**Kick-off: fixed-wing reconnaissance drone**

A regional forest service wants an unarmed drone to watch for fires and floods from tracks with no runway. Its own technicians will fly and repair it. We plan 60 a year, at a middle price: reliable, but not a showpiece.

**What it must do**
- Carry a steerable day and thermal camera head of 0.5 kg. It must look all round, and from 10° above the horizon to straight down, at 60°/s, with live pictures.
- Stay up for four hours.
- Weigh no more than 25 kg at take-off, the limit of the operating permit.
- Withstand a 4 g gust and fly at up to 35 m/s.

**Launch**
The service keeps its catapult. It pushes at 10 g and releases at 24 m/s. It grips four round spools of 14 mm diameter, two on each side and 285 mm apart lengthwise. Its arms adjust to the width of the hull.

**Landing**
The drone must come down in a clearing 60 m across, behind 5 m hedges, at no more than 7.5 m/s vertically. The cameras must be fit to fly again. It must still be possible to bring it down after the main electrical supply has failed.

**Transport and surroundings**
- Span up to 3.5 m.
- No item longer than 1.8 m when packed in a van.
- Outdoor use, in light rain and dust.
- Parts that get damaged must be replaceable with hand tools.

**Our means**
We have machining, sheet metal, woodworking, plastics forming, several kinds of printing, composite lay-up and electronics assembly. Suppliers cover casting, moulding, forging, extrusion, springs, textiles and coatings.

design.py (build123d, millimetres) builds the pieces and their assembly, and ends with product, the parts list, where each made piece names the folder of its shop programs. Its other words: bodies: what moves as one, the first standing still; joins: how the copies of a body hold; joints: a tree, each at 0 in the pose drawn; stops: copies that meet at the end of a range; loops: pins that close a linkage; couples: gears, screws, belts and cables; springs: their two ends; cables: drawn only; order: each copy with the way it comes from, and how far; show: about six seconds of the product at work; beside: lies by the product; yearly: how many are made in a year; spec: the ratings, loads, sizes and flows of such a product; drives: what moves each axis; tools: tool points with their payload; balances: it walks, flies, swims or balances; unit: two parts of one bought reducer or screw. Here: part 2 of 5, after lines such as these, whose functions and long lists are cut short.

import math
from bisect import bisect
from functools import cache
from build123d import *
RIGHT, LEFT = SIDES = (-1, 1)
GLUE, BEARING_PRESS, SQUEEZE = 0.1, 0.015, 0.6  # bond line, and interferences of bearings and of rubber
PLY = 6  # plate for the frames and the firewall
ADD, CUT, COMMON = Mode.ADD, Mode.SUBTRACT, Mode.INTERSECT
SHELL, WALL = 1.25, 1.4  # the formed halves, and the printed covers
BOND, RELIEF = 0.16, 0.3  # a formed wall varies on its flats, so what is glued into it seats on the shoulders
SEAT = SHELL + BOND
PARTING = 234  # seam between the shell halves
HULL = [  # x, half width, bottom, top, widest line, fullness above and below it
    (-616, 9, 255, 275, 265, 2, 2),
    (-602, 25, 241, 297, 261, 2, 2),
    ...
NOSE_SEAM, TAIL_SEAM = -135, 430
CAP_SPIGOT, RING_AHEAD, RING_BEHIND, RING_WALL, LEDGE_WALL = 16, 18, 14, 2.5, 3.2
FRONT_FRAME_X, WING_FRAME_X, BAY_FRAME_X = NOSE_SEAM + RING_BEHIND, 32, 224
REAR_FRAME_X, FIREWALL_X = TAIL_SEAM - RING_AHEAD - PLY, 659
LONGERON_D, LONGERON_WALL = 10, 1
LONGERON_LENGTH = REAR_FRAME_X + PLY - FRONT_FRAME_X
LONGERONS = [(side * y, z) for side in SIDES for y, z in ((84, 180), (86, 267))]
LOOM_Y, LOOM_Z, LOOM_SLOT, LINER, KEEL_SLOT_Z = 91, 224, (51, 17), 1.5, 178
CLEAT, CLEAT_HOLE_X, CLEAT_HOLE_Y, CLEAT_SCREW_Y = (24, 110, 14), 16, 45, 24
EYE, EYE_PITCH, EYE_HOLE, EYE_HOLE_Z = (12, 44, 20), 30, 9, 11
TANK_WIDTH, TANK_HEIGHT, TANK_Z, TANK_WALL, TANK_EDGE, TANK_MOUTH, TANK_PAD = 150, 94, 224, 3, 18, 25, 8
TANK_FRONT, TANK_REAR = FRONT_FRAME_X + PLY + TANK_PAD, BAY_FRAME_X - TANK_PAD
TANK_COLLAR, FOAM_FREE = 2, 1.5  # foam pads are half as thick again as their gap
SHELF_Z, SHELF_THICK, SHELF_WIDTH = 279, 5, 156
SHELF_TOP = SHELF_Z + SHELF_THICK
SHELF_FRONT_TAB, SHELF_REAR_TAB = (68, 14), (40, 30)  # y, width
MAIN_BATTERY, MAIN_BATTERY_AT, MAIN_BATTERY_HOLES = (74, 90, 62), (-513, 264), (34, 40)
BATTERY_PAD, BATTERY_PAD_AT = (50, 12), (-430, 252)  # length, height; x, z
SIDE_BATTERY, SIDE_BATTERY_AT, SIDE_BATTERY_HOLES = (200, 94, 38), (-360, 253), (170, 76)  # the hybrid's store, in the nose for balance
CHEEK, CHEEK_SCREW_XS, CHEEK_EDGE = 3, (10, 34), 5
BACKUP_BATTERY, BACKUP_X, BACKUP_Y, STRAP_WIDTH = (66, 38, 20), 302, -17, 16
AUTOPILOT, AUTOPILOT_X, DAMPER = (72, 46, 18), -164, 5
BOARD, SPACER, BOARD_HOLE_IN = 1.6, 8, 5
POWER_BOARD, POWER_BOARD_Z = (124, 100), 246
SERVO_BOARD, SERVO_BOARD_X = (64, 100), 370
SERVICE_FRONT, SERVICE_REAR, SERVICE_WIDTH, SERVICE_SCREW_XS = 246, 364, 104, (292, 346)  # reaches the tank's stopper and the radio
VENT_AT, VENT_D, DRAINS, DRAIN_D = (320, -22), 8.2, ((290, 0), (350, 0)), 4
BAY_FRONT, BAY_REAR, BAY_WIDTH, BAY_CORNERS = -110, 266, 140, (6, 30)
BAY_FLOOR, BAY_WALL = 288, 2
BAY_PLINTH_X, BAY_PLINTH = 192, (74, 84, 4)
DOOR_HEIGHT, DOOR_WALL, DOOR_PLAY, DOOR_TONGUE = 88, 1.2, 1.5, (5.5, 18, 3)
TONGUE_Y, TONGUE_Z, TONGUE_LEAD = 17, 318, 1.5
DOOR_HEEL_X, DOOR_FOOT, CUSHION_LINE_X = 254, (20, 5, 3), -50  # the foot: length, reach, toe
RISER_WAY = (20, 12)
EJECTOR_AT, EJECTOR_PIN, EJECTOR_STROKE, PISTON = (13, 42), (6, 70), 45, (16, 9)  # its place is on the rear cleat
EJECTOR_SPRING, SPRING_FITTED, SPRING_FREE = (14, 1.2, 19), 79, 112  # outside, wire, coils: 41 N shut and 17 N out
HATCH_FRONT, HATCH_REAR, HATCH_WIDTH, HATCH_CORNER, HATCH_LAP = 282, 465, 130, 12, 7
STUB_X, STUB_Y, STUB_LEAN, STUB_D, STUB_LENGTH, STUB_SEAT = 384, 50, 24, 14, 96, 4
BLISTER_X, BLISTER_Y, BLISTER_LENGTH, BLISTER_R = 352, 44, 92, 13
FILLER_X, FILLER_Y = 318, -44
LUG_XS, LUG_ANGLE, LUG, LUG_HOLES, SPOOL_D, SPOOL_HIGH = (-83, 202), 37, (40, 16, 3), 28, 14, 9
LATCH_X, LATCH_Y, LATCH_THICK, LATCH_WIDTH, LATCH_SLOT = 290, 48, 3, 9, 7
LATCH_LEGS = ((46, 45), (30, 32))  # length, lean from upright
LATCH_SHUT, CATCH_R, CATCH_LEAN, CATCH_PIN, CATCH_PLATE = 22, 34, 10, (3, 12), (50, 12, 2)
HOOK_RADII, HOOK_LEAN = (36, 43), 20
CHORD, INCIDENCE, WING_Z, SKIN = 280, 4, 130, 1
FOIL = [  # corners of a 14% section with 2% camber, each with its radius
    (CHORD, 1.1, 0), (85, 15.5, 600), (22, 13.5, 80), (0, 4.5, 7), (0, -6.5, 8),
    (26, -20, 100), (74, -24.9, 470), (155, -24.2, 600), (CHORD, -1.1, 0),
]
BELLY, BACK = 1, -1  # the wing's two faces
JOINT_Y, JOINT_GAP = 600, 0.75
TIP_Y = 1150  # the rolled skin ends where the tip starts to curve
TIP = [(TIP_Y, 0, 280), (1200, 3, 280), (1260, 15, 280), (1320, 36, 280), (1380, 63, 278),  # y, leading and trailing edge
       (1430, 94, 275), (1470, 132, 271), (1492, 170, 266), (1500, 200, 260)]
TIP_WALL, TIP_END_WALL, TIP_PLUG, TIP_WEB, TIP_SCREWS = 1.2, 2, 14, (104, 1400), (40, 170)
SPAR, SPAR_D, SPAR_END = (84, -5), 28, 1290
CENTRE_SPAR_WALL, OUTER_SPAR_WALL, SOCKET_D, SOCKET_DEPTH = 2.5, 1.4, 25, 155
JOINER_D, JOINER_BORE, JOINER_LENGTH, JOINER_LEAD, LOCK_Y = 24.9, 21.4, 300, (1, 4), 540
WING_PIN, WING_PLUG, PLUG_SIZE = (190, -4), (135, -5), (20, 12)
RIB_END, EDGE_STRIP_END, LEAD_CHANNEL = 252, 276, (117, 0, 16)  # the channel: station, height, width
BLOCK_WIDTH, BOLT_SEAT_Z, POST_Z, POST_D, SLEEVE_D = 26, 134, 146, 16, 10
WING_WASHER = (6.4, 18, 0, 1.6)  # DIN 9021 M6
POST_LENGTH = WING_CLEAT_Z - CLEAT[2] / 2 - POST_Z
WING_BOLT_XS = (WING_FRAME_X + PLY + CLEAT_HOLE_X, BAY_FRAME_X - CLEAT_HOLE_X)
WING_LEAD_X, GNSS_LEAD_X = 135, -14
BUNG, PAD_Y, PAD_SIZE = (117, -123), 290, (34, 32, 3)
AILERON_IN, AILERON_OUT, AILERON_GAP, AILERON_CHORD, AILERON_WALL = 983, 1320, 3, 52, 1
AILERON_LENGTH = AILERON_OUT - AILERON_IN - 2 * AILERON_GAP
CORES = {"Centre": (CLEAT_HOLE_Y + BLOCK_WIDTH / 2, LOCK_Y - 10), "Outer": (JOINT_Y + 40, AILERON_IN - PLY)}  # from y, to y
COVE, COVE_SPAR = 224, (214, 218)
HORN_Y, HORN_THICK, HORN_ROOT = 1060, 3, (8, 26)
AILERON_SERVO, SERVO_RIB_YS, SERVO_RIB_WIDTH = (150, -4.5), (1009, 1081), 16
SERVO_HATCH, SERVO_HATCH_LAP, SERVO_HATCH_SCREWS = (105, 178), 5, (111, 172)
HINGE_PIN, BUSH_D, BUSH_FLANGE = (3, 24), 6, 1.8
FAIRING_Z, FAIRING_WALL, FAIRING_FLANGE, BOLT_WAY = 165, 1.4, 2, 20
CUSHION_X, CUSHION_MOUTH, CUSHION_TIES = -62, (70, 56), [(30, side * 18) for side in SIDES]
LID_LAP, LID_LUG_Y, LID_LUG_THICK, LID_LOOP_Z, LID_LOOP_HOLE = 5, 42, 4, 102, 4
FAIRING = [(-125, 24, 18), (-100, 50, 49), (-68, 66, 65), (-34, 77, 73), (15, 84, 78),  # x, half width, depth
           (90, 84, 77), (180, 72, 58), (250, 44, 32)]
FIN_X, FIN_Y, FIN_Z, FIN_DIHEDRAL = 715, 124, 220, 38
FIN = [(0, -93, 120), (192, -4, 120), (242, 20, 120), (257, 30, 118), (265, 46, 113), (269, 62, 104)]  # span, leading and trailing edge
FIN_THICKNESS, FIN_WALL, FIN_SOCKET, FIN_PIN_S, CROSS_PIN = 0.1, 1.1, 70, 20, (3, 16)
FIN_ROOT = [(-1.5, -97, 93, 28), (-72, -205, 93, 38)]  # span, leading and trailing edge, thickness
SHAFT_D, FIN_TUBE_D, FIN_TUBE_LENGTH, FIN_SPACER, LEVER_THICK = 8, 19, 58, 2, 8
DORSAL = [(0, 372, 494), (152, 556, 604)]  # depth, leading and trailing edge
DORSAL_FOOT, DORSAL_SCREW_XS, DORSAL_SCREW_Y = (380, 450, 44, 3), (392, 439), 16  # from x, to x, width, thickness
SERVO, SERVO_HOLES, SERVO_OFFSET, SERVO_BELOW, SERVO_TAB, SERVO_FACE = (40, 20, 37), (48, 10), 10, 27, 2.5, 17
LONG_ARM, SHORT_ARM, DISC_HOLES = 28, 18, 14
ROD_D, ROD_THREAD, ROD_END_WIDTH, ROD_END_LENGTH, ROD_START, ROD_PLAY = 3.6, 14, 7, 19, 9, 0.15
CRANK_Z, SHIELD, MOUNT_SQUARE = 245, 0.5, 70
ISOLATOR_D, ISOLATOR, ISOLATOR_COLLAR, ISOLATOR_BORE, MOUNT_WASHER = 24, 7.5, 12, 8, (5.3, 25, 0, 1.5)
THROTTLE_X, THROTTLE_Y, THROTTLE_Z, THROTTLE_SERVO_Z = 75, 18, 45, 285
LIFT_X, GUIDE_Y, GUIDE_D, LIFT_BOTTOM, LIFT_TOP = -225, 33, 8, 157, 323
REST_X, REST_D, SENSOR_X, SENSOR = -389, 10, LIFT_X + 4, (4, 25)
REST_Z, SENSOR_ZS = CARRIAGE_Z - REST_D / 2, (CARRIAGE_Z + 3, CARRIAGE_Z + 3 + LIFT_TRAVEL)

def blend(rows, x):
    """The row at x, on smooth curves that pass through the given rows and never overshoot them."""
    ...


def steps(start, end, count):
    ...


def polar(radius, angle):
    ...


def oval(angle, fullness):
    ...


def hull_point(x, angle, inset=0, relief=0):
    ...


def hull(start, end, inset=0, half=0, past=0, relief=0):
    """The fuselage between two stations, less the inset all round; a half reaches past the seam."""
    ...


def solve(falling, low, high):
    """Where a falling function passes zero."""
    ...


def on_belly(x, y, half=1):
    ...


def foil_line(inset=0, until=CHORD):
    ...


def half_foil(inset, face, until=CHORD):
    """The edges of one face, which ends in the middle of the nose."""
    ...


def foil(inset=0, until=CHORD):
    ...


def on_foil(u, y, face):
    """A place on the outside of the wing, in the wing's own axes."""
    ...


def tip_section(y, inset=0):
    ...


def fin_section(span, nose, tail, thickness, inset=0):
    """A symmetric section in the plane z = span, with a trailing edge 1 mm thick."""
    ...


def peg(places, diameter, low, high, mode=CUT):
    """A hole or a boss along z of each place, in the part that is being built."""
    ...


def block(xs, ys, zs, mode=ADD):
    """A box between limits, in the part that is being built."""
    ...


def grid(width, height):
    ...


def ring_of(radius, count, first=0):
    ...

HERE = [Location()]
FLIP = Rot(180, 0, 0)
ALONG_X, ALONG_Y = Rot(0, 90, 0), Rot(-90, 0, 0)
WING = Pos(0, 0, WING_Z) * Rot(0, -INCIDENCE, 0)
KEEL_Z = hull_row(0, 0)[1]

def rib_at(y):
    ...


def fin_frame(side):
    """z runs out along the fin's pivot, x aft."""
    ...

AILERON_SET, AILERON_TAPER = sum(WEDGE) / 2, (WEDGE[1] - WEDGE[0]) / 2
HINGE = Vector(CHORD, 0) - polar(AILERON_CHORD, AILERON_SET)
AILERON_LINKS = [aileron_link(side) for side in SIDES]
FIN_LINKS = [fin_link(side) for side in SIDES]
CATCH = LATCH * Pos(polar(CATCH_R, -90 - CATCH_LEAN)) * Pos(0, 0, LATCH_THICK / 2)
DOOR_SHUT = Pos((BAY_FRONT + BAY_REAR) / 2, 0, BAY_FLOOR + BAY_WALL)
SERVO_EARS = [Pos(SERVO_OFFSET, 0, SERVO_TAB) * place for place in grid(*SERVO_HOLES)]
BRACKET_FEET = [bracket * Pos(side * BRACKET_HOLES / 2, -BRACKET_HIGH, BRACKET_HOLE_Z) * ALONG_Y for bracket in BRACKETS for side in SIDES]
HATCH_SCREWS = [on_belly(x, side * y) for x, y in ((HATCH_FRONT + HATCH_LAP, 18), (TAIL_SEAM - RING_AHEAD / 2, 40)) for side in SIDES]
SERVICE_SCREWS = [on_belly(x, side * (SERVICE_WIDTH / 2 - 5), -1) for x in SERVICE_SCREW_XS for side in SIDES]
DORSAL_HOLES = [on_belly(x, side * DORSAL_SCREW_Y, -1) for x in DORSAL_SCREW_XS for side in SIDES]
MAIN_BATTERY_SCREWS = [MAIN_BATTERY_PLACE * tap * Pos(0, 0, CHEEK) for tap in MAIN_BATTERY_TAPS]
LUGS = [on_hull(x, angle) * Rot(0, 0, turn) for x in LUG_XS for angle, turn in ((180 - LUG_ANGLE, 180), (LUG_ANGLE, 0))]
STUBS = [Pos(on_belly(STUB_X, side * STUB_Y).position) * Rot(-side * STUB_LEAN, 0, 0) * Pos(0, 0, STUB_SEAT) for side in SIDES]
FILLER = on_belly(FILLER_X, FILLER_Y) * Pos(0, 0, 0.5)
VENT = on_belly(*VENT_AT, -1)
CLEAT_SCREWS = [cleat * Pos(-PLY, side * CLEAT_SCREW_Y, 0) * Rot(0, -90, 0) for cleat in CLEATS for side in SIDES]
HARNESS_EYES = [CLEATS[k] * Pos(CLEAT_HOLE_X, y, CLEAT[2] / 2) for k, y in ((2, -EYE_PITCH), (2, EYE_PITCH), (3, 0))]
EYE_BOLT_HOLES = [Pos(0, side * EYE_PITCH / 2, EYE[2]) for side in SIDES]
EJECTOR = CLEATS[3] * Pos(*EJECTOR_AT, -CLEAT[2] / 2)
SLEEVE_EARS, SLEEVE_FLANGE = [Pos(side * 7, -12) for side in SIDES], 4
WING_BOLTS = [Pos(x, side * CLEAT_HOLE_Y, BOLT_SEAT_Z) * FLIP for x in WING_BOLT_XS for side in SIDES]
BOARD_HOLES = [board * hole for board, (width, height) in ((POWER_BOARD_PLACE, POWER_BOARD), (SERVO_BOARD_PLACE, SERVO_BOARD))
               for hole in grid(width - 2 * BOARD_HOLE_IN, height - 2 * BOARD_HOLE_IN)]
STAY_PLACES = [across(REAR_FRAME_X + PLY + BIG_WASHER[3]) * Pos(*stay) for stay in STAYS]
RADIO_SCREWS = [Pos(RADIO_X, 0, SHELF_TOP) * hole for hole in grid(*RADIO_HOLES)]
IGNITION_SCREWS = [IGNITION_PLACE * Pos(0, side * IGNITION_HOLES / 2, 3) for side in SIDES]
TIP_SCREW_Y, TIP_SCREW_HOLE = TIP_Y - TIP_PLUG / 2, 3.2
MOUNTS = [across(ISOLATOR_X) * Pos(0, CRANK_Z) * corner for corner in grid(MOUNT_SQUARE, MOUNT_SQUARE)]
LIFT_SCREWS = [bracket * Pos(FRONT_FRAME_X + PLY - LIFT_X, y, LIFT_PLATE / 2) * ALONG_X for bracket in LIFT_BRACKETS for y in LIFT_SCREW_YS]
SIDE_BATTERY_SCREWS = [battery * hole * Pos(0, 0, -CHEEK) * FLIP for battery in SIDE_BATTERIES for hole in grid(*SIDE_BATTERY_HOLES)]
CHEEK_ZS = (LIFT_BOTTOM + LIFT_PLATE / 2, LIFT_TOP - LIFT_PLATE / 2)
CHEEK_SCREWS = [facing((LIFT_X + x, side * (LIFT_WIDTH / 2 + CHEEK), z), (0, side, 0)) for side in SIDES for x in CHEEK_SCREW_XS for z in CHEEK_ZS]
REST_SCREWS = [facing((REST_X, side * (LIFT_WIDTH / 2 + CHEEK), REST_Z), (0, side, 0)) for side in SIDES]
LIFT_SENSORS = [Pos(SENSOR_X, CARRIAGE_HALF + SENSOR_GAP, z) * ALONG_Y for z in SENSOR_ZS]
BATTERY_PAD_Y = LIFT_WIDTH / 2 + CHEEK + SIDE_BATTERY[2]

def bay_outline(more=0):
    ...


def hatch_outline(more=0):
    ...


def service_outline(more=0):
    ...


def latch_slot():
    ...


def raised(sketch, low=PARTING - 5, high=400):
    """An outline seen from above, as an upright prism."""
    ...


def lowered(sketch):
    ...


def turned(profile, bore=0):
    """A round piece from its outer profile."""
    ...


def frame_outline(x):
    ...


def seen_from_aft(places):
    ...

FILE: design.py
def frame(x, holes, slots, open_to_bay=False):
    """A frame with the longerons' holes. slots: y, z, length, width, angle."""
    with BuildPart() as part:
        with BuildSketch():
            add(frame_outline(x + PLY))
            with Locations(LONGERONS):
                Circle(LONGERON_D / 2 + GLUE, mode=CUT)
            for places, diameter in holes:
                with Locations(seen_from_aft(places)):
                    Circle(diameter / 2, mode=CUT)
            for y, z, length, width, angle in slots:
                with Locations((y, z)):
                    SlotOverall(length, width, rotation=angle, mode=CUT)
            if open_to_bay:
                with Locations((0, BAY_FLOOR + 50)):
                    Rectangle(BAY_WIDTH + 2 * GLUE, 100, mode=CUT)
        extrude(amount=PLY)
    return part.part


LOOM_SLOTS = [(side * LOOM_Y, LOOM_Z, *LOOM_SLOT, 90) for side in SIDES]
FRAME_WINDOWS = [(0, TANK_Z, 70, 36, 0), *((side * 60, 236, 44, 24, 90) for side in SIDES)]


@cache
def make_loom_liner():
    with BuildPart() as part:
        for more, height in ((-2 * GLUE, -PLY), (4, LINER)):
            with BuildSketch():
                SlotOverall(*(size + more for size in LOOM_SLOT))
                SlotOverall(*(size - 2 * LINER for size in LOOM_SLOT), mode=CUT)
            extrude(amount=height)
    return part.part


def shelf_mortises(tab):
    for side in SIDES:
        block((side * tab[0] - tab[1] / 2 - GLUE, side * tab[0] + tab[1] / 2 + GLUE), (SHELF_Z - GLUE, SHELF_TOP + GLUE), (0, PLY), CUT)


def make_front_frame():
    holes = [(CLEAT_SCREWS[4:6], 5.5), (LIFT_SCREWS, 3.4), (BOARD_HOLES[:4], 3)]
    return frame(FRONT_FRAME_X, holes, [*LOOM_SLOTS, *FRAME_WINDOWS, (0, KEEL_SLOT_Z, *LOOM_SLOT, 0), (0, 303, 76, 14, 0)])


def make_wing_frame():
    return frame(WING_FRAME_X, [(CLEAT_SCREWS[:2], 5.5)], [*LOOM_SLOTS, (0, TANK_Z, TANK_WIDTH + 2 * TANK_COLLAR, TANK_HEIGHT + 2 * TANK_COLLAR, 0)], True)


def make_bay_frame():
    with BuildPart() as part:
        add(frame(BAY_FRAME_X, [(CLEAT_SCREWS[2:4] + CLEAT_SCREWS[6:], 5.5)], [*LOOM_SLOTS, *FRAME_WINDOWS, (0, 187, 80, 12, 0)], True))
        shelf_mortises(SHELF_FRONT_TAB)
    return part.part


def make_rear_frame():
    slots = [(0, 215, 100, 36, 90), (0, 305, 100, 22, 0), *((side * 52, 262, 36, 16, 0) for side in SIDES)]
    with BuildPart() as part:
        add(frame(REAR_FRAME_X, [(BRACKET_FEET[:4], 4.5), (STAY_PLACES, 5.5)], slots))
        shelf_mortises(SHELF_REAR_TAB)
    return part.part


SMALL_WAY, LARGE_WAY = (14, 10), (24, 14)  # hole, and the grommet's bore; the large ones pass a plug cap
FIREWALL_WAYS = {"fuel": ((-62, 268), SMALL_WAY), "antenna": ((-16, 300), SMALL_WAY), "right plug": ((-68, 240), LARGE_WAY), "left plug": ((68, 240), LARGE_WAY)}


def firewall_plate(x, thickness):
    rod_slots = [(link.pivot * Pos(0, side * 22.5, ROD_PLAY + ROD_END_WIDTH / 2)).position for side, link in zip(SIDES, FIN_LINKS)]
    with BuildPart() as part:
        with BuildSketch():
            add(frame_outline(x + thickness))
            for places, diameter in ((MOUNTS, ISOLATOR_COLLAR), (STAY_PLACES, 5.5), (BRACKET_FEET[4:6], 4.5), (IGNITION_SCREWS, 4.5)):
                with Locations(seen_from_aft(places)):
                    Circle(diameter / 2, mode=CUT)
            for centre, (diameter, _) in FIREWALL_WAYS.values():
                with Locations(centre):
                    Circle(diameter / 2, mode=CUT)
            for side, centre in zip(SIDES, rod_slots):
                with Locations((centre.Y, centre.Z)):
                    SlotCenterToCenter(12, 12, rotation=90 + side * FIN_DIHEDRAL, mode=CUT)
            with Locations((THROTTLE_Y + ROD_END_WIDTH / 2, THROTTLE_SERVO_Z + SHORT_ARM - 1)):
                SlotCenterToCenter(6, 10, rotation=90, mode=CUT)
        extrude(amount=thickness)
    return part.part


def make_firewall():
    return firewall_plate(FIREWALL_X, PLY)


def make_firewall_shield():
    return firewall_plate(FIREWALL_X + PLY, SHIELD)


def make_shelf():
    front, notch = BAY_FRAME_X + PLY, CLEAT[0] + 2
    with BuildPart() as part:
        with BuildSketch():
            with Locations(((front + REAR_FRAME_X) / 2, 0)):
                Rectangle(REAR_FRAME_X - front, SHELF_WIDTH)
            with Locations((front, 0)):
                Rectangle(2 * notch, CLEAT[1] + 4, mode=CUT)
            for x, (y, width) in ((front - PLY / 2, SHELF_FRONT_TAB), (REAR_FRAME_X + PLY / 2, SHELF_REAR_TAB)):
                with Locations((x, -y), (x, y)):
                    Rectangle(PLY, width)
            for places, diameter in ((BOARD_HOLES[4:] + RADIO_SCREWS, 3.4), (BRACKET_FEET[6:], 4.5)):
                with Locations([(place.position.X, place.position.Y) for place in places]):
                    Circle(diameter / 2, mode=CUT)
            with Locations([(BACKUP_X, BACKUP_Y + side * (BACKUP_BATTERY[1] + SHELF_THICK) / 2) for side in SIDES]):
                Rectangle(STRAP_WIDTH + 0.2, SHELF_THICK, mode=CUT)
            with Locations([(358, side * 65) for side in SIDES]):
                SlotOverall(72, 14, mode=CUT)
            with Locations((FILLER_X + 2, FILLER_Y + 2)):
                Circle(5, mode=CUT)
        extrude(amount=SHELF_THICK)
    return part.part


def tube(diameter, wall, start, end):
    with BuildPart() as part:
        with BuildSketch(Plane.XY.offset(start)):
            Circle(diameter / 2)
            Circle(diameter / 2 - wall, mode=CUT)
        extrude(amount=end - start)
    return part.part


@cache
def make_longeron():
    return tube(LONGERON_D, LONGERON_WALL, 0, LONGERON_LENGTH)


def tapped(places, diameter, thread, drill, depth):
    """Blind tapped holes along -z of each place, with the tap drill's rest."""
    peg(places, diameter, -thread, 0)
    peg(places, drill, -depth, 0)


CLEAT_TOP_HOLES = [Pos(CLEAT_HOLE_X, y, CLEAT[2] / 2) for y in steps(-CLEAT_HOLE_Y, CLEAT_HOLE_Y, 3)]
EJECTOR_GUIDE, EJECTOR_BORE = Pos(*EJECTOR_AT, CLEAT[2] / 2), EJECTOR_PIN[0] + 0.05
SLEEVE_TAPS = [EJECTOR_GUIDE * ear for ear in SLEEVE_EARS]
CLEAT_BACK_HOLES = [Pos(0, side * CLEAT_SCREW_Y, 0) * Rot(0, -90, 0) for side in SIDES]
CLEAT_TAP = (5, 13, 4.2, 16)  # thread, its depth, tap drill, its depth


def cleat(holes):
    with BuildPart() as part:
        with BuildSketch():
            with Locations((CLEAT[0] / 2, 0)):
                RectangleRounded(*CLEAT[:2], 4)
        extrude(amount=CLEAT[2] / 2, both=True)
        for places, diameter in holes:
            peg(places, diameter, -CLEAT[2], 0)
        tapped(CLEAT_BACK_HOLES, *CLEAT_TAP)
    return part.part


@cache
def make_cleat():
    return cleat([(CLEAT_TOP_HOLES, 6)])


def make_rear_cleat():
    return cleat([(CLEAT_TOP_HOLES[1:3], 6), ([EJECTOR_GUIDE], EJECTOR_BORE), (SLEEVE_TAPS, 3)])


EYE_MOUTHS, EYE_FLARE = [Pos(end * EYE[0] / 2, 0, EYE_HOLE_Z) * Rot(0, end * 90, 0) for end in SIDES], 2


@cache
def make_harness_eye():
    """Two bolts hold it on a cleat, metal on metal, and its riser can pull any way from aft to upright."""
    with BuildPart() as part:
        with BuildSketch():
            RectangleRounded(*EYE[:2], 3)
        extrude(amount=EYE[2])
        peg(EYE_BOLT_HOLES, 6.6, -EYE[2], 0)
        peg(EYE_MOUTHS[:1], EYE_HOLE, -EYE[0], 0)
        with Locations([mouth * Pos(0, 0, -EYE_FLARE / 2) for mouth in EYE_MOUTHS]):
            Cone(EYE_HOLE / 2, EYE_HOLE / 2 + EYE_FLARE, EYE_FLARE, mode=CUT)
    return part.part


SPRING_SEAT = -PISTON[1] - SPRING_FITTED
PISTON_PROFILE = [(PISTON[0] / 2 - 0.5, -PISTON[1]), (PISTON[0] / 2, 0.5 - PISTON[1]), (PISTON[0] / 2, -0.5), (PISTON[0] / 2 - 0.5, 0)]
PISTON_BORE = EJECTOR_PIN[0] - 0.03


def make_ejector_piston():
    return turned(PISTON_PROFILE, PISTON_BORE)


def make_ejector_spring():
    return tube(*EJECTOR_SPRING[:2], 0, SPRING_FITTED)


def make_ejector_sleeve():
    """It holds the spring, and its step stops the piston."""
    with BuildPart() as part:
        with BuildSketch():
            with Locations((0, SLEEVE_EARS[0].position.Y / 2 - 2)):
                RectangleRounded(22, 16, 3)
        extrude(amount=-SLEEVE_FLANGE)
        peg(HERE, PISTON[0] + 4.5, SPRING_SEAT - 3, 0, ADD)
        peg(HERE, PISTON[0] + 0.6, -PISTON[1] - EJECTOR_STROKE, 0)
        peg(HERE, EJECTOR_SPRING[0] + 0.6, SPRING_SEAT, 0)
        peg(HERE, 5, SPRING_SEAT - 3, 0)
        peg(SLEEVE_EARS, 3.4, -SLEEVE_FLANGE, 0)
    return part.part


def tank_body(inset=0):
    with BuildPart() as part:
        with BuildSketch(Plane.YZ):
            SlotOverall(TANK_WIDTH - 2 * inset, TANK_HEIGHT - 2 * inset)
        extrude(amount=(TANK_REAR - TANK_FRONT) / 2 - inset, both=True)
        fillet([edge for end in part.faces().filter_by(Axis.X) for edge in end.edges()], TANK_EDGE - inset)
    return part.part


TANK = Pos((TANK_FRONT + TANK_REAR) / 2, 0, TANK_Z)
TANK_MOUTH_AT = Pos((TANK_REAR - TANK_FRONT) / 2, 0, 0) * ALONG_X


def make_tank():
    with BuildPart() as part:
        add(tank_body())
        add(tank_body(TANK_WALL), mode=CUT)
        peg([TANK_MOUTH_AT], TANK_MOUTH, -2 * TANK_WALL, 1)
    return part.part


@cache
def make_tank_pad():
    with BuildPart() as part:
        with BuildSketch():
            SlotOverall(TANK_WIDTH - 2 * TANK_EDGE, TANK_HEIGHT - 2 * TANK_EDGE)
            SlotOverall(70, 36, mode=CUT)
        extrude(amount=TANK_PAD * FOAM_FREE)
    return part.part


def make_tank_collar():
    with BuildPart() as part:
        with BuildSketch():
            SlotOverall(TANK_WIDTH + 2 * TANK_COLLAR, TANK_HEIGHT + 2 * TANK_COLLAR)
            SlotOverall(TANK_WIDTH - SQUEEZE, TANK_HEIGHT - SQUEEZE, mode=CUT)
        extrude(amount=PLY)
    return part.part


def wedge(first, second):
    """A solid between two upright rectangles, each given as x, its limits in y and its limits in z."""
    return Solid.make_loft([Wire.make_polygon([(x, ys[0], zs[0]), (x, ys[1], zs[0]), (x, ys[1], zs[1]), (x, ys[0], zs[1])]) for x, ys, zs in (first, second)])


def make_bay_tray():
    floor = BAY_FLOOR + BAY_WALL
    with BuildPart() as part:
        add(raised(bay_outline(), BAY_FLOOR))
        add(hull(BAY_FRONT - 5, BAY_REAR + 5, 0, 1), mode=COMMON)
        add(raised(bay_outline(-BAY_WALL), floor), mode=CUT)
        with BuildSketch(Plane.XY.offset(floor)):
            with Locations((BAY_PLINTH_X, 0)):
                RectangleRounded(*BAY_PLINTH[:2], 6)
        extrude(amount=BAY_PLINTH[2], taper=30)
        add(raised(latch_slot(), TONGUE_Z), mode=CUT)
        half, low, high = DOOR_TONGUE[1] / 2 + 1, TONGUE_Z - 0.8, TONGUE_Z + DOOR_TONGUE[2] + 0.8
        for y in (-TONGUE_Y, TONGUE_Y):  # the slots flare below and sideways
            add(wedge(*((BAY_FRONT + flare, (y - half - flare, y + half + flare), (low - flare, high)) for flare in (0, BAY_WALL))), mode=CUT)
        peg(LIFT_SCREWS[3:], 6.5, 0, 10)  # lets a key reach the upper lift bracket's screws
        with Locations(HARNESS_EYES):
            Box(EYE[0] + 1, EYE[1] + 1, 3 * BAY_WALL, mode=CUT)
        with BuildSketch(Plane.YZ.offset(BAY_FRONT)):  # lets the front risers pass round their eyes
            with Locations([(eye.position.Y, floor + 2 + RISER_WAY[0] / 2) for eye in HARNESS_EYES[:2]]):
                SlotOverall(*RISER_WAY, rotation=90)
        extrude(amount=BAY_WALL, mode=CUT)
        peg([EJECTOR], EJECTOR_PIN[0] + 2, 0, CLEAT[2] + BAY_WALL)
    return part.part


def door_body(inset):
    length, width = BAY_REAR - BAY_FRONT - 2 * inset, BAY_WIDTH - 2 * inset
    height = 2 * (DOOR_HEIGHT + BAY_WALL - inset)
    with BuildPart() as part:
        with BuildSketch(Plane.YZ):
            RectangleRounded(width + 1, height, 50 - inset)
        extrude(amount=length, both=True)
        with BuildSketch(Plane.XZ):
            RectangleRounded(length + 1, height + 1, 52 - inset)
        extrude(amount=width, both=True, mode=COMMON)
        with Locations((-(BAY_FRONT + BAY_REAR) / 2, 0)):
            add(raised(bay_outline(-inset), 0, height), mode=COMMON)
    return part.part


DOOR_CATCH = DOOR_SHUT.inverse() * CATCH


def make_bay_door():
    """Two tongues hook in at the front, and the lever's hook holds a pin at the rear. A pocket, open at both ends so that
    it slides off the lever, keeps the canopy away from that. The ejector bears on a foot beside the pocket."""
    inset, (middle, _, floor), (pin_x, pin_y, _) = BAY_WALL + DOOR_PLAY, DOOR_SHUT.position, DOOR_CATCH.position
    front, (reach, width, thickness), pocket = BAY_FRONT + inset - middle, DOOR_TONGUE, LATCH_SLOT / 2 + CATCH_PLATE[2] + GLUE
    (foot_length, foot_reach, toe), wall = DOOR_FOOT, pin_y - pocket - 2
    with BuildPart() as room:
        add(door_body(inset + DOOR_WALL))
        block((pin_x - 59, pin_x), (wall, pin_y + pocket + 2), (-1, DOOR_HEIGHT), CUT)
    with BuildPart() as part:
        add(door_body(inset))
        add(room.part, mode=CUT)
        block((pin_x - 57, pin_x), (pin_y - pocket, pin_y + pocket), (-1, DOOR_HEIGHT + 1), CUT)
        with BuildSketch(Plane.YZ.offset(EJECTOR.position.X - middle)):
            Polygon((wall, 0), (wall, toe + foot_reach), (wall - foot_reach, toe), (wall - foot_reach, 0), align=None)
        extrude(amount=foot_length / 2, both=True)
        low, high, root = TONGUE_Z - floor, TONGUE_Z - floor + thickness, front - reach + TONGUE_LEAD
        for y in (-TONGUE_Y, TONGUE_Y):
            block((root, front + 1), (y - width / 2, y + width / 2), (low, high))
            add(wedge(*((root - lead, (y - width / 2 + lead, y + width / 2 - lead), (low + lead, high)) for lead in (0, TONGUE_LEAD))))
        block((front - 1, front + 3), (-EYE_PITCH - EYE[1] / 2 - 4, EYE_PITCH + EYE[1] / 2 + 4), (-1, low - 2.5), CUT)  # clears the harness eyes
        block((DOOR_HEEL_X - middle, pin_x), (-BAY_WIDTH, BAY_WIDTH), (-1, low), CUT)  # so that the heel swings clear of the tray's wall
        block((CUSHION_LINE_X - middle - 3, CUSHION_LINE_X - middle + 3), (BAY_WIDTH / 2 - 8, BAY_WIDTH), (-1, 41), CUT)  # lets the cushion's line out
        peg([Pos(front + 30, BAY_WIDTH / 2 - inset, 12) * ALONG_Y], 5, -4, 2)
    return part.part


@cache
def make_catch_plate():
    length, width, thickness = CATCH_PLATE
    with BuildPart() as part:
        with BuildSketch():
            SlotCenterPoint((-length / 2, 0), (0, 0), width)
            Circle(CATCH_PIN[0] / 2 + GLUE / 2, mode=CUT)
        extrude(amount=thickness)
    return part.part


def make_latch_lever():
    """The hook is an arc about the servo's shaft, so the door's pull cannot turn it."""
    knee = polar(LATCH_LEGS[0][0], -90 - LATCH_LEGS[0][1])
    tip = knee + polar(LATCH_LEGS[1][0], -90 - LATCH_LEGS[1][1])
    (inner, outer), root, end = HOOK_RADII, -90 - LATCH_LEGS[0][1], -90 - HOOK_LEAN
    with BuildPart() as part:
        with BuildSketch():
            with BuildLine():  # the hook, with a lead-in
                under = RadiusArc(polar(inner, root), polar(inner, end - 5), -inner)
                over = RadiusArc(polar(outer, root), polar(outer, end), -outer)
                Polyline(under @ 1, polar(inner + 2, end), over @ 1)
                Line(under @ 0, over @ 0)
            make_face()
            Circle(11.5)
            for start, finish in ((Vector(), knee), (knee, tip)):
                SlotCenterPoint((start + finish) / 2, finish, LATCH_WIDTH)
            with Locations(ring_of(DISC_HOLES / 2, 2)):
                Circle(1.6, mode=CUT)
        extrude(amount=LATCH_THICK)
    return part.part


def make_hatch_ledge():
    start = HATCH_FRONT - 9
    with BuildPart() as part:
        add(hull(start, REAR_FRAME_X - GLUE, SEAT, 1))
        add(hull(start - 1, REAR_FRAME_X + 1, WALL + LEDGE_WALL, 1, 2), mode=CUT)
        add(raised(hatch_outline(10)), mode=COMMON)
        block((HATCH_FRONT + 2 * HATCH_LAP, TAIL_SEAM), (HATCH_LAP - HATCH_WIDTH / 2, HATCH_WIDTH / 2 - HATCH_LAP), (PARTING, 400), CUT)
        add(raised(latch_slot()), mode=CUT)
        peg(HATCH_SCREWS[:2], 9, -WALL - 7, -WALL - 1, ADD)
        peg(HATCH_SCREWS[:2], 4, -WALL - 8, 0)
    return part.part


def make_service_ledge():
    """It frames the service opening, and runs on to the rear frame as a doubler under the dorsal fin."""
    start, end = SERVICE_FRONT - 10, REAR_FRAME_X - GLUE
    with BuildPart() as part:
        add(hull(start, end, SEAT, -1, relief=RELIEF))
        add(hull(start - 1, end + 1, WALL + LEDGE_WALL, -1, 2), mode=CUT)
        block((start - 1, end + 1), (-SERVICE_WIDTH / 2 - 10, SERVICE_WIDTH / 2 + 10), (0, PARTING), COMMON)
        add(lowered(service_outline(-HATCH_LAP)), mode=CUT)
        peg(SERVICE_SCREWS + DORSAL_HOLES[:2], 9, -WALL - 7, -WALL - 0.4, ADD)
        peg(SERVICE_SCREWS + DORSAL_HOLES[:2], 4, -WALL - 8, 0)
    return part.part


def make_service_cover():
    start, end = SERVICE_FRONT - 4, SERVICE_REAR + 4
    with BuildPart() as part:
        add(hull(start, end, 0, -1))
        add(lowered(service_outline()), mode=COMMON)
        add(hull(start - 2, end + 2, WALL, -1, 2), mode=CUT)
        for places, diameter in ((SERVICE_SCREWS, 3.4), ([VENT], VENT_D), ([on_belly(*drain, -1) for drain in DRAINS], DRAIN_D)):
            peg(places, diameter, -4, 1)
    return part.part


STUB_GRIP, FILLER_GRIP = 11, 4.5


def make_antenna_hatch():
    start, end = HATCH_FRONT - 4, HATCH_REAR + 4
    with BuildPart() as blister:
        with BuildSketch(Plane.XY):
            SlotOverall(BLISTER_LENGTH, 2 * BLISTER_R)
            split(bisect_by=Plane.XZ)
        revolve(axis=Axis.X)
    with BuildPart() as part:
        add(hull(start, end, 0, 1))
        add(raised(hatch_outline()), mode=COMMON)
        with Locations(on_belly(BLISTER_X, BLISTER_Y) * Pos(0, 0, 2) * Rot(180, 0, 0) * Rot(90, 0, 0)):
            add(blister.part)
        add(hull(start - 2, end + 2, WALL, 1, 2), mode=CUT)
        peg(STUBS, STUB_D + 2, -STUB_GRIP, 0, ADD)
        peg(STUBS, STUB_D + 0.6, 0, 30)
        peg(STUBS, 6.4, -STUB_GRIP, 0)
        peg([FILLER], 25, -FILLER_GRIP, 0, ADD)
        peg([FILLER], 12.4, -FILLER_GRIP, 0)
        peg(HATCH_SCREWS, 3.4, -4, 1)
        add(raised(latch_slot()), mode=CUT)
    return part.part


@cache
def make_launch_lug():
    with BuildPart() as part:
        with BuildSketch():
            SlotOverall(*LUG[:2])
        extrude(amount=LUG[2])
        peg(HERE, SPOOL_D, LUG[2], SPOOL_HIGH, ADD)
        peg(ring_of(LUG_HOLES / 2, 2), 4.5, 0, LUG[2])
    return part.part


LUG_REACH = (LUG_XS[0] - FRONT_FRAME_X - PLY, BAY_FRAME_X - LUG_XS[1])


@cache
def make_lug_block(reach):
    inside = hull(LUG_XS[0] - 40, LUG_XS[0] + 40, SEAT, 1).moved(LUGS[1].inverse())
    with BuildPart() as part:
        with BuildSketch():
            RectangleRounded(2 * (reach - GLUE), 26, 2)
        extrude(amount=-10)
        add(inside, mode=COMMON)
        peg(ring_of(LUG_HOLES / 2, 2), 4.5, -10, 0)
    return part.part

@cache
def make_battery_cheek():
    """It joins the lift's brackets and carries a side battery; the main battery and the stow rest tie the pair. Its x and y are the product's x and z."""
    (x, z), (length, height, _), (nose_x, nose_z), (pitch, rise) = SIDE_BATTERY_AT, SIDE_BATTERY, MAIN_BATTERY_AT, MAIN_BATTERY_HOLES
    front, waist, root, rear = x - length / 2 + 4, x + length / 2 - 14, LIFT_X, LIFT_X + CHEEK_SCREW_XS[1] + 2 * CHEEK_EDGE
    low, high, bottom, top = z - height / 2 + 2, z + height / 2 - 2, CHEEK_ZS[0] - CHEEK_EDGE, CHEEK_ZS[1] + CHEEK_EDGE
    nose, lug = nose_x - pitch / 2 - 6, REST_Z - 9
    with BuildPart() as part:
        with BuildSketch():
            Polygon((nose, nose_z - rise / 2 - 7), (front, low), (REST_X - 24, low), (REST_X - 8, lug), (REST_X + 8, lug), (REST_X + 24, low), (waist, low),
                    (root, bottom), (rear, bottom), (rear, top), (root, top), (waist, high), (front, high), (nose, nose_z + rise / 2 + 7), align=None)
            fillet(vertices(), CHEEK_EDGE)
            with Locations(SIDE_BATTERY_AT):
                RectangleRounded(length - 50, height - 50, 12, mode=CUT)
            for places, diameter in ((SIDE_BATTERY_SCREWS[:4] + CHEEK_SCREWS[:4] + MAIN_BATTERY_SCREWS[:4], 3.4), (REST_SCREWS[:1], 5.5),
                                     (LIFT_SENSORS, SENSOR[0] + 2 * GLUE)):
                with Locations([(place.position.X, place.position.Z) for place in places]):
                    Circle(diameter / 2, mode=CUT)
        extrude(amount=CHEEK)
    return part.part


def pad(length, width, thickness):
    with BuildPart() as part:
        with BuildSketch():
            RectangleRounded(length, width, 3)
        extrude(amount=thickness)
    return part.part


@cache
def make_battery_pad():
    """A wedge that the nose shell squeezes as it slides on, which steadies a side battery."""
    (length, height), (middle, z) = BATTERY_PAD, BATTERY_PAD_AT

    def edge(x):
        angle = solve(lambda angle: z - hull_point(middle + x, angle, SHELL - SQUEEZE).Z, 0, 60)
        return x, hull_point(middle + x, angle, SHELL - SQUEEZE).Y - BATTERY_PAD_Y

    with BuildPart() as part:
        with BuildSketch():
            with BuildLine():
                arc = ThreePointArc(edge(-length / 2), edge(0), edge(length / 2))
                Polyline(arc @ 1, (length / 2, 0), (-length / 2, 0), arc @ 0)
            make_face()
        extrude(amount=height)
    return part.part


def make_autopilot_damper():
    return pad(*AUTOPILOT[:2], DAMPER)


def bare_board(width, height):
    with BuildPart() as part:
        with BuildSketch():
            RectangleRounded(width, height, 3)
            with Locations(grid(width - 2 * BOARD_HOLE_IN, height - 2 * BOARD_HOLE_IN)):
                Circle(1.6, mode=CUT)
        extrude(amount=BOARD)
    return part.part


def make_power_board():
    return bare_board(*POWER_BOARD)


def make_servo_board():
    return bare_board(*SERVO_BOARD)


# ======== Wing, in its own axes: x along the chord, y along the span ========
def spanwise(outline, start, end):
    """An outline in the plane of a rib, drawn out between two stations."""
    return Solid.extrude(Plane.XZ.offset(-start) * outline.face(), (0, end - start, 0))


def foil_part(outer, inner=None, between=(-10, CHORD + 10), face=0):
    """What lies between two insets of the section and two stations of the chord, on one face or both."""
    with BuildSketch() as sketch:
        add(foil(outer, min(CHORD, max(between[1], 240))))
        if inner is not None:
            add(foil(inner, 250), mode=CUT)
        with Locations((sum(between) / 2, SPAR[1] + 30 * face)):
            Rectangle(between[1] - between[0], 60 if face else 120, mode=COMMON)
    return sketch.sketch


def wing_skin(start, end, face):
    """Half a skin. The two are laid onto the cores from each side, and meet at the nose and over the trailing edge's strip."""
    outside, inside = half_foil(0, face), half_foil(SKIN, face, CHORD - 0.15)
    ends = [Edge.make_line(outside[k] @ t, inside[k] @ t) for k, t in ((0, 0), (-1, 1))]
    return spanwise(Face(Wire([*outside, *inside, *ends])), start, end)


CENTRE_SKIN_HOLES = [  # station, y, face, diameter
    *((x + 1, side * CLEAT_HOLE_Y, BELLY, POST_D + 2) for x in WING_BOLT_XS for side in SIDES),
    *((x - 0.5, side * CLEAT_HOLE_Y, BACK, BOLT_WAY + 1) for x in WING_BOLT_XS for side in SIDES),
    *((SPAR[0], side * LOCK_Y, BACK, 9) for side in SIDES),
    (WING_LEAD_X + 1.1, 0, BELLY, 14.4), (*BUNG, BELLY, 12),
]
SERVO_HATCH_YS = (SERVO_RIB_YS[0] - SERVO_HATCH_LAP, SERVO_RIB_YS[1] + SERVO_HATCH_LAP)


def make_centre_skin(face):
    with BuildPart() as part:
        add(wing_skin(JOINT_GAP - JOINT_Y, JOINT_Y - JOINT_GAP, face))
        for u, y, on, diameter in CENTRE_SKIN_HOLES:
            if on == face:
                peg([on_foil(u, y, face)], diameter, -3, 2)
    return part.part


def on_side(side, shape):
    return shape if side == LEFT else mirror(shape, Plane.XZ)


def make_outer_skin(side, face):
    with BuildPart() as part:
        add(wing_skin(JOINT_Y + JOINT_GAP, TIP_Y, face))
        block((COVE, CHORD + 5), (AILERON_IN, TIP_Y + 5), (-30, 30), CUT)
        if face == BACK:
            block(SERVO_HATCH, SERVO_HATCH_YS, (-30, SPAR[1]), CUT)
            peg([on_foil(u, TIP_SCREW_Y, BACK) for u in TIP_SCREWS], TIP_SCREW_HOLE, -3, 2)
    return on_side(side, part.part)


CORE_WINDOWS = [(42, -3, 40, 18), (161, -5, 56, 14)]  # station, height, length, width


def core_section():
    station, height, width = LEAD_CHANNEL
    with BuildSketch() as sketch:
        add(foil_part(SKIN + GLUE, between=(-10, RIB_END)))
        with Locations(SPAR):
            Circle(SPAR_D / 2 + GLUE, mode=CUT)
        with Locations((station, height + 12)):
            RectangleRounded(width, 32, 4, mode=CUT)
        for u, v, *size in CORE_WINDOWS:
            with Locations((u, v)):
                SlotOverall(*size, mode=CUT)
    return sketch.sketch


@cache
def make_core(name):
    """Rigid foam, bonded all over to skins and spar, keeps the skins from buckling."""
    start, end = CORES[name]
    with BuildPart() as part:
        extrude(core_section(), amount=(end - start) / 2 - GLUE, both=True)
    return part.part


LOCK_HOLES = [Pos(0, -SPAR_D / 2, -side * LOCK_Y) * Rot(90, 0, 0) for side in SIDES]
JOINER_HOLE = Pos(0, -JOINER_D / 2, 0) * Rot(90, 0, 0)


SOCKETS, SOCKET_LEAD = [turn * Pos(0, 0, JOINT_Y) for turn in (FLIP, Location())], 0.5


def make_centre_spar():
    """Its ends are bored out and reamed for the joiners."""
    with BuildPart() as part:
        add(tube(SPAR_D, CENTRE_SPAR_WALL, -JOINT_Y, JOINT_Y))
        peg(SOCKETS, SOCKET_D, -SOCKET_DEPTH, 0)
        with Locations([socket * Pos(0, 0, -SOCKET_LEAD / 2) for socket in SOCKETS]):
            Cone(SOCKET_D / 2, SOCKET_D / 2 + SOCKET_LEAD, SOCKET_LEAD, mode=CUT)
        peg(LOCK_HOLES, 4.2, -5, 1)
    return part.part


@cache
def make_outer_spar():
    return tube(SPAR_D, OUTER_SPAR_WALL, 0, SPAR_END - JOINT_Y)


JOINER_ENDS = (JOINT_Y - LOCK_Y - JOINER_LENGTH / 2, JOINT_Y - LOCK_Y + JOINER_LENGTH / 2)
JOINER_PROFILE = [(JOINER_D / 2 - JOINER_LEAD[0], JOINER_ENDS[0]), (JOINER_D / 2, JOINER_ENDS[0] + JOINER_LEAD[1]), (JOINER_D / 2, JOINER_ENDS[1])]


@cache
def make_joiner():
    with BuildPart() as part:
        add(turned(JOINER_PROFILE, JOINER_BORE))
        peg([JOINER_HOLE], 4.2, -5, 1)
    return part.part


PLUG_R = (JOINER_BORE - GLUE) / 2
JOINER_PLUG_PROFILE = [(PLUG_R - 0.5, -8), (PLUG_R, -7.5), (PLUG_R, 7.5), (PLUG_R - 0.5, 8)]


@cache
def make_joiner_plug():
    """It gives the lock screw its thread."""
    with BuildPart() as part:
        add(turned(JOINER_PLUG_PROFILE))
        peg([JOINER_HOLE], 4, -JOINER_D, 0)
    return part.part


LOCATING_PROFILE = [(2.5, -10), (3, -9.5), (3, 10), (1, 16)]


@cache
def make_locating_pin():
    return turned(LOCATING_PROFILE)


RIB_WINDOWS = [(40, -3, 34, 18), (135, -5, 52, 18)]  # station, height, length, width


def rib(thickness, until=RIB_END, windows=RIB_WINDOWS, holes=(), plug=False):
    with BuildPart() as part:
        with BuildSketch():
            add(foil_part(SKIN + GLUE, between=(-10, until)))
            for centre, diameter in ((SPAR, SPAR_D), *holes):
                with Locations(centre):
                    Circle(diameter / 2 + GLUE, mode=CUT)
            for u, v, length, width in windows:
                with Locations((u, v)):
                    SlotOverall(length, width, mode=CUT)
            if plug:
                with Locations(WING_PLUG):
                    Rectangle(*(size + 2 * GLUE for size in PLUG_SIZE), mode=CUT)
        extrude(amount=thickness / 2, both=True)
    return part.part


@cache
def make_joint_rib():
    return rib(PLY, windows=RIB_WINDOWS[:1], holes=[(WING_PIN, 6)], plug=True)


@cache
def make_hinge_rib():
    return rib(PLY, holes=[(HINGE, BUSH_D)])


def in_rib(place):
    return Plane.XZ.location.inverse() * place


@cache
def make_servo_rib():
    screws = [in_rib(on_foil(u, 0, BACK)) for u in SERVO_HATCH_SCREWS]
    with BuildPart() as part:
        add(rib(SERVO_RIB_WIDTH, 184, [(42, -3, 42, 18), (141, -5, 50, 23)]))
        peg(screws, 2.3, -12, 0)
    return part.part


@cache
def make_wing_block():
    upright = [rib_at(0).inverse() * Pos(x, 0, 0) for x in WING_BOLT_XS]
    with BuildPart() as part:
        add(rib(BLOCK_WIDTH, windows=[(24, -2, 30, 16), (148, -5, 76, 20)]))
        peg(upright, SLEEVE_D + 2 * GLUE, BOLT_SEAT_Z, POST_Z)
        peg(upright, WING_WASHER[1] + 1, 100, BOLT_SEAT_Z)
        peg(upright, POST_D + 0.4, POST_Z, 160)
    return part.part


WING_POST_BORE = 6.6
WING_POST_PROFILE = [(SLEEVE_D / 2 - 0.4, BOLT_SEAT_Z - POST_Z), (SLEEVE_D / 2, BOLT_SEAT_Z - POST_Z + 0.4), (SLEEVE_D / 2, 0), (POST_D / 2, 0),
                     (POST_D / 2, POST_LENGTH - 0.5), (POST_D / 2 - 0.5, POST_LENGTH)]


@cache
def make_wing_post():
    """Its sleeve runs through the wing block, so that the bolt clamps metal."""
    return turned(WING_POST_PROFILE, WING_POST_BORE)


STRIPS = {  # stations, length
    "Cove spar": (COVE_SPAR, TIP_Y - AILERON_IN), "Centre edge strip": ((RIB_END + GLUE, EDGE_STRIP_END), 2 * (JOINT_Y - JOINT_GAP)),
    "Outer edge strip": ((RIB_END + GLUE, EDGE_STRIP_END), AILERON_IN - JOINT_Y - 2 * JOINT_GAP),
}


def strip_corners(name):
    lines = [foil_line(SKIN + GLUE, u) for u in STRIPS[name][0]]
    return [tuple(line @ t)[:2] for line, t in ((lines[0], 0), (lines[0], 1), (lines[1], 1), (lines[1], 0))]


@cache
def make_strip(name):
    with BuildPart() as part:
        with BuildSketch():
            Polygon(*strip_corners(name), align=None)
        extrude(amount=STRIPS[name][1] / 2, both=True)
    return part.part


@cache
def wing_tip():
    """It slides onto the spar, and two screws keep it there, so that it and the aileron can be changed."""
    spar, screws = [Pos(SPAR[0], 0, SPAR[1]) * ALONG_Y], [on_foil(u, TIP_SCREW_Y, BACK) for u in TIP_SCREWS]
    stations = [TIP_Y, 1190, 1230, 1275, 1320, 1360, 1400, 1435, 1462, 1480, 1492, TIP[-1][0]]
    with BuildPart() as room:
        add(Solid.make_loft([tip_section(y, TIP_END_WALL if y > TIP_WEB[1] else TIP_WALL) for y in [TIP_Y + 2, *stations[1:9]]]))
        block((COVE_SPAR[1] - 2, CHORD + 5), (TIP_Y, AILERON_OUT + 12), (-30, 30), CUT)
        block((TIP_WEB[0] - TIP_WALL, TIP_WEB[0] + TIP_WALL), (TIP_Y, TIP_WEB[1]), (-30, 30), CUT)  # a spar web
        block((SPAR[0] - 1.5, SPAR[0] + 1.5), (TIP_Y, SPAR_END + 3), (-30, 30), CUT)  # the spar's socket and its web
        peg(spar, SPAR_D + 3.4, TIP_Y, SPAR_END + 3)
    with BuildPart() as part:
        add(Solid.make_loft([tip_section(y) for y in stations]))
        add(room.part, mode=CUT)
        add(spanwise(foil_part(SKIN + GLUE, between=(-10, COVE_SPAR[0] - 1)), TIP_Y - TIP_PLUG, TIP_Y))
        for between in ((-10, SPAR[0] - SPAR_D / 2 - 3), (TIP_WEB[0] + 3, COVE_SPAR[0] - 3)):
            add(spanwise(foil_part(3, between=between), TIP_Y - TIP_PLUG, TIP_Y + 3), mode=CUT)
        peg(screws, 8, -11, -2, ADD)
        peg(screws, 2.3, -12, 0)
        peg(spar, SPAR_D + 0.3, TIP_Y - TIP_PLUG, SPAR_END + 1)
        peg([Pos(SPAR[0] + 15, 0, SPAR[1] - 13) * ALONG_Y], 4, TIP_Y - TIP_PLUG, TIP_Y + 3)  # lets the powder out
        with Locations(spar[0] * Pos(0, 0, TIP_Y - TIP_PLUG + 0.5)):
            Cone(SPAR_D / 2 + 1.15, SPAR_D / 2 + 0.15, 1, mode=CUT)
        block((COVE_SPAR[1] + 1, CHORD + 5), (TIP_Y - 1, AILERON_OUT), (-30, 30), CUT)
        peg([Pos(HINGE.X, AILERON_OUT, HINGE.Y) * ALONG_Y], BUSH_D + GLUE, 0, 10)
    return part.part


def make_wing_tip(side):
    return on_side(side, wing_tip())


def aileron_half(x):
    """Half the aileron's thickness, x behind its hinge."""
    return FOIL[0][1] + (AILERON_CHORD - x) * math.tan(math.radians(AILERON_TAPER))


AILERON_NOSE = aileron_half(0) * math.cos(math.radians(AILERON_TAPER))


def aileron_section(inset, end):
    radius, half = AILERON_NOSE - inset, aileron_half(end) - inset
    with BuildSketch() as sketch:
        with BuildLine():
            nose = ThreePointArc(polar(radius, 90 - AILERON_TAPER), (-radius, 0), polar(radius, AILERON_TAPER - 90))
            Polyline(nose @ 1, (end, -half), (end, half), nose @ 0)
        make_face()
    return sketch.sketch


@cache
def make_aileron():
    half, horn = AILERON_LENGTH / 2, HORN_Y - (AILERON_IN + AILERON_OUT) / 2
    with BuildPart() as part:
        extrude(aileron_section(0, AILERON_CHORD), amount=half, both=True)
        for start, end in ((16 - half, horn - 5), (horn + 5, half - 16)):
            extrude(Pos(0, 0, start) * aileron_section(AILERON_WALL, AILERON_CHORD - 8), amount=end - start, dir=(0, 0, 1), mode=CUT)
        for end in (FLIP, Location()):
            peg([end * Pos(14, 0, half)], 5, -17, 0)  # lets the powder out
            peg([end * Pos(0, 0, half)], HINGE_PIN[0] + 0.05, -14, 0)
        block((HORN_ROOT[0] - GLUE, HORN_ROOT[1] + GLUE), (-10, 10), (horn - HORN_THICK / 2 - GLUE, horn + HORN_THICK / 2 + GLUE), CUT)
    return part.part


HORN_EYE = polar(LONG_ARM, -90 - AILERON_SET)


@cache
def make_aileron_horn():
    front, rear = HORN_ROOT
    with BuildPart() as part:
        with BuildSketch():
            Polygon((front, aileron_half(front)), (front, -aileron_half(front) - 3), HORN_EYE + polar(5.5, 140), HORN_EYE + polar(5.5, -50),
                    (rear, -aileron_half(rear) - 1), (rear, aileron_half(rear)), align=None)
            with Locations(HORN_EYE):
                Circle(5.5)
                Circle(1.5, mode=CUT)
        extrude(amount=HORN_THICK / 2, both=True)
    return part.part


BUSH_PROFILE, BUSH_BORE = [(BUSH_D / 2 - 0.4, -PLY), (BUSH_D / 2, 0.4 - PLY), (BUSH_D / 2, 0), (4.5, 0), (4.5, BUSH_FLANGE)], HINGE_PIN[0] + 0.1


@cache
def make_hinge_bush():
    return turned(BUSH_PROFILE, BUSH_BORE)


@cache
def servo_hatch():
    link = AILERON_LINKS[1]
    ears = [WING.inverse() * link.servo * ear for ear in SERVO_EARS]
    face = HORN_Y + HORN_THICK / 2 - SERVO_FACE
    inner = (SERVO_RIB_YS[0] + SERVO_RIB_WIDTH / 2 + 0.5, SERVO_RIB_YS[1] - SERVO_RIB_WIDTH / 2 - 0.5)
    between = (SERVO_HATCH[0] + 0.4, SERVO_HATCH[1] - 0.4)
    case = (AILERON_SERVO[0] + SERVO_OFFSET - SERVO[0] - 0.2, AILERON_SERVO[0] + SERVO_OFFSET + 0.2)
    with BuildSketch() as posts:
        add(foil_part(0.5, between=(case[0] - 9, case[1] + 9)))
        with Locations((sum(case) / 2, 0)):
            Rectangle(case[1] - case[0], 100, mode=CUT)
        with Locations((sum(case) / 2, AILERON_SERVO[1] + SERVO[1] / 2 + 20)):
            Rectangle(100, 40, mode=CUT)
    with BuildPart() as part:
        add(spanwise(foil_part(0, SKIN + GLUE, between, BACK), SERVO_HATCH_YS[0] + 0.4, SERVO_HATCH_YS[1] - 0.4))
        add(spanwise(foil_part(0.5, 2.4, between, BACK), *inner))
        for post in posts.faces():
            add(spanwise(post, face - 9, face))
        block((AILERON_SERVO[0] - 16, AILERON_SERVO[0] + 16), (HORN_Y - 2.5, HORN_Y + 2.5), (-30, 0), CUT)
        peg(ears, 2.3, -12, 0)
        peg([on_foil(u, y, BACK) for u in SERVO_HATCH_SCREWS for y in SERVO_RIB_YS], 3.2, -3, 1)
    return part.part


def make_servo_hatch(side):
    return on_side(side, servo_hatch())


@cache
def make_cradle_pad():
    length, width, thickness = PAD_SIZE
    with BuildPart() as part:
        add(spanwise(foil_part(-thickness - GLUE, -GLUE, (8, 8 + length), BELLY), -width / 2, width / 2))
    return part.part


def fairing_body(inset):
    sections = []
    for x in [*steps(FAIRING[0][0] + 2 * inset, 15, 6), *steps(15, FAIRING[-1][0] - 2 * inset, 5)[1:]]:
        width, depth = (size - 1.2 * inset for size in blend(FAIRING, x))
        points = [Vector(x, width * p.X, FAIRING_Z - depth * p.Y) for p in (oval(angle, 2.6) for angle in steps(0, 180, 12))]
        sections.append(Wire([Edge.make_spline(points, parameters=list(range(13))), Edge.make_line(points[-1], points[0])]))
    return Solid.make_loft(sections)


def cushion_mouth(more=0):
    with BuildSketch() as sketch:
        with Locations((CUSHION_X, 0)):
            Ellipse(*(size / 2 + more for size in CUSHION_MOUTH))
    return raised(sketch.sketch, 80, 125)


def make_cushion_lid():
    """Its spigot sits in the fairing's mouth. A closing loop runs across it from the right lug through the left one, where the lid pin locks it."""
    with BuildPart() as spigot:
        add(fairing_body(-1))
        add(cushion_mouth(-0.6), mode=COMMON)
        add(cushion_mouth(-2), mode=CUT)
        add(fairing_body(3), mode=CUT)
    with BuildPart() as part:
        add(fairing_body(-1.8))
        add(cushion_mouth(LID_LAP), mode=COMMON)
        add(fairing_body(-0.3), mode=CUT)
        add(spigot.part)
        peg([Pos(CUSHION_X + 16, side * 5) for side in SIDES], 3, 80, 125)  # for its line
    return part.part


def make_wing_fairing():
    lugs = [Pos(CUSHION_X, side * LID_LUG_Y, LID_LOOP_Z) * ALONG_Y for side in SIDES]
    with BuildPart() as room:  # it leaves a flange on each side, which is glued to the wing
        add(fairing_body(FAIRING_WALL).moved(Pos(0, 0, 0.1)))
        for start, end in ((-100, -30), (30, 100)):
            add(spanwise(foil(-FAIRING_FLANGE), start, end).moved(WING), mode=CUT)
        peg([Pos(*tie) for tie in CUSHION_TIES], 22, 80, 94)
    with BuildPart() as part:
        add(fairing_body(0))
        for side in SIDES:  # lugs for the lid's closing loop
            with BuildSketch(Plane.XZ.offset(-side * LID_LUG_Y)):
                with Locations((CUSHION_X, LID_LOOP_Z + 8)):
                    RectangleRounded(12, 26, 5)
            extrude(amount=LID_LUG_THICK / 2, both=True)
        peg(lugs, LID_LOOP_HOLE, -LID_LUG_THICK / 2, LID_LUG_THICK / 2)
        add(room.part, mode=CUT)
        add(hull(NOSE_SEAM, FAIRING[-1][0] + 10, -GLUE, -1), mode=CUT)
        add(spanwise(foil(-GLUE), -100, 100).moved(WING), mode=CUT)
        with Locations(WING):
            block((-GLUE - 0.05, CHORD), (-100, 100), (0, 80), CUT)
        peg(WING_BOLTS, BOLT_WAY, 0, 60)
        for side in SIDES:
            block((WING_BOLT_XS[1] - BOLT_WAY / 2, WING_BOLT_XS[1] + BOLT_WAY / 2), (side * CLEAT_HOLE_Y, side * 80), (80, BOLT_SEAT_Z), CUT)
        add(cushion_mouth(), mode=CUT)  # the cushion is packed through this mouth and tied behind it
        peg([Pos(*tie) for tie in CUSHION_TIES], 6, 80, 95)
    return part.part


# ======== Tail ========
def fin_at(span, inset=0):
    nose, tail = blend(FIN, span)
    return fin_section(span, nose, tail, FIN_THICKNESS * (tail - nose), inset)


@cache
def make_tail_fin():
    with BuildPart() as room:
        add(Solid.make_loft([fin_at(span, FIN_WALL) for span in steps(2, FIN[2][0] - 5, 4)]))
        block((-7, 7), (-20, 20), (0, FIN_SOCKET + 3), CUT)
        with BuildSketch(Plane.XZ):
            Polygon((-0.6, FIN_SOCKET), (0.6, FIN_SOCKET), (48.6, 230), (47.4, 230), align=None)
        extrude(amount=20, both=True, mode=CUT)
    with BuildPart() as part:
        add(Solid.make_loft([fin_at(FIN[-1][0] * (1 - t ** 1.7)) for t in steps(1, 0, 12)]))
        add(room.part, mode=CUT)
        peg(HERE, SHAFT_D + 0.2, 0, FIN_SOCKET)
        peg([Pos(x, 0, 0) for x in (-40, 40)], 7, 0, 4)  # let the powder out
        peg([Pos(0, 0, FIN_PIN_S) * ALONG_Y], CROSS_PIN[0] + GLUE, -15, 15)
    return part.part


@cache
def fin_root():
    (top, nose, tail, thickness), foot = FIN_ROOT
    around, seat = (hull(FIN_X + foot[1] - 20, HULL[-1][0], -GLUE - wall, -1).moved(fin_frame(LEFT).inverse()) for wall in (0, WALL))
    with BuildPart() as room:
        add(Solid.make_loft([fin_section(top - WALL, nose - 2, tail, thickness, WALL), fin_section(*foot, WALL)]))
        add(seat, mode=CUT)
        peg(HERE, FIN_TUBE_D + 6, foot[0], 0)
    with BuildPart() as part:
        add(Solid.make_loft([fin_section(*row) for row in FIN_ROOT]))
        add(around, mode=CUT)
        add(room.part, mode=CUT)
        peg(HERE, FIN_TUBE_D + 2 * GLUE, foot[0], 0)
        peg([Pos(x, 0, 0) for x in (-50, 40)], 7, top - 2 * WALL, 0)  # let the powder out
    return part.part


def make_fin_root(side):
    return on_side(side, fin_root())


def dorsal_at(depth, inset=0):
    nose, tail = blend(DORSAL, depth)
    return fin_section(depth, nose, tail, FIN_THICKNESS * (tail - nose), inset)


DORSAL_PLACE = Pos(0, 0, KEEL_Z) * FLIP


def make_dorsal_fin():
    front, rear, width, thickness = DORSAL_FOOT
    with BuildPart() as part:
        add(Solid.make_loft([dorsal_at(depth) for depth in steps(0, DORSAL[1][0], 3)]))
        add(Solid.make_loft([dorsal_at(depth, FIN_WALL) for depth in steps(14, DORSAL[1][0] - 8, 3)]), mode=CUT)
        with BuildSketch():  # a wide foot, screwed on from outside
            with Locations(((front + rear) / 2, 0)):
                RectangleRounded(rear - front, width, 8)
        extrude(amount=thickness)
        peg([Pos(x, side * DORSAL_SCREW_Y) for x in DORSAL_SCREW_XS for side in SIDES], 3.4, 0, thickness)
        peg([Pos(x, 0, 0) for x in (TAIL_SEAM - 16, TAIL_SEAM + 10)], 4, -1, 16)  # let the powder out
        block((rear + 1, 600), (-10, 10), (-1, 1.5), CUT)
    return part.part


FIN_TUBE_BORE, BEARING_688 = 13.5, (8, 10.6, 11, 16, 5)  # bore, the rings' facing diameters, outside, width
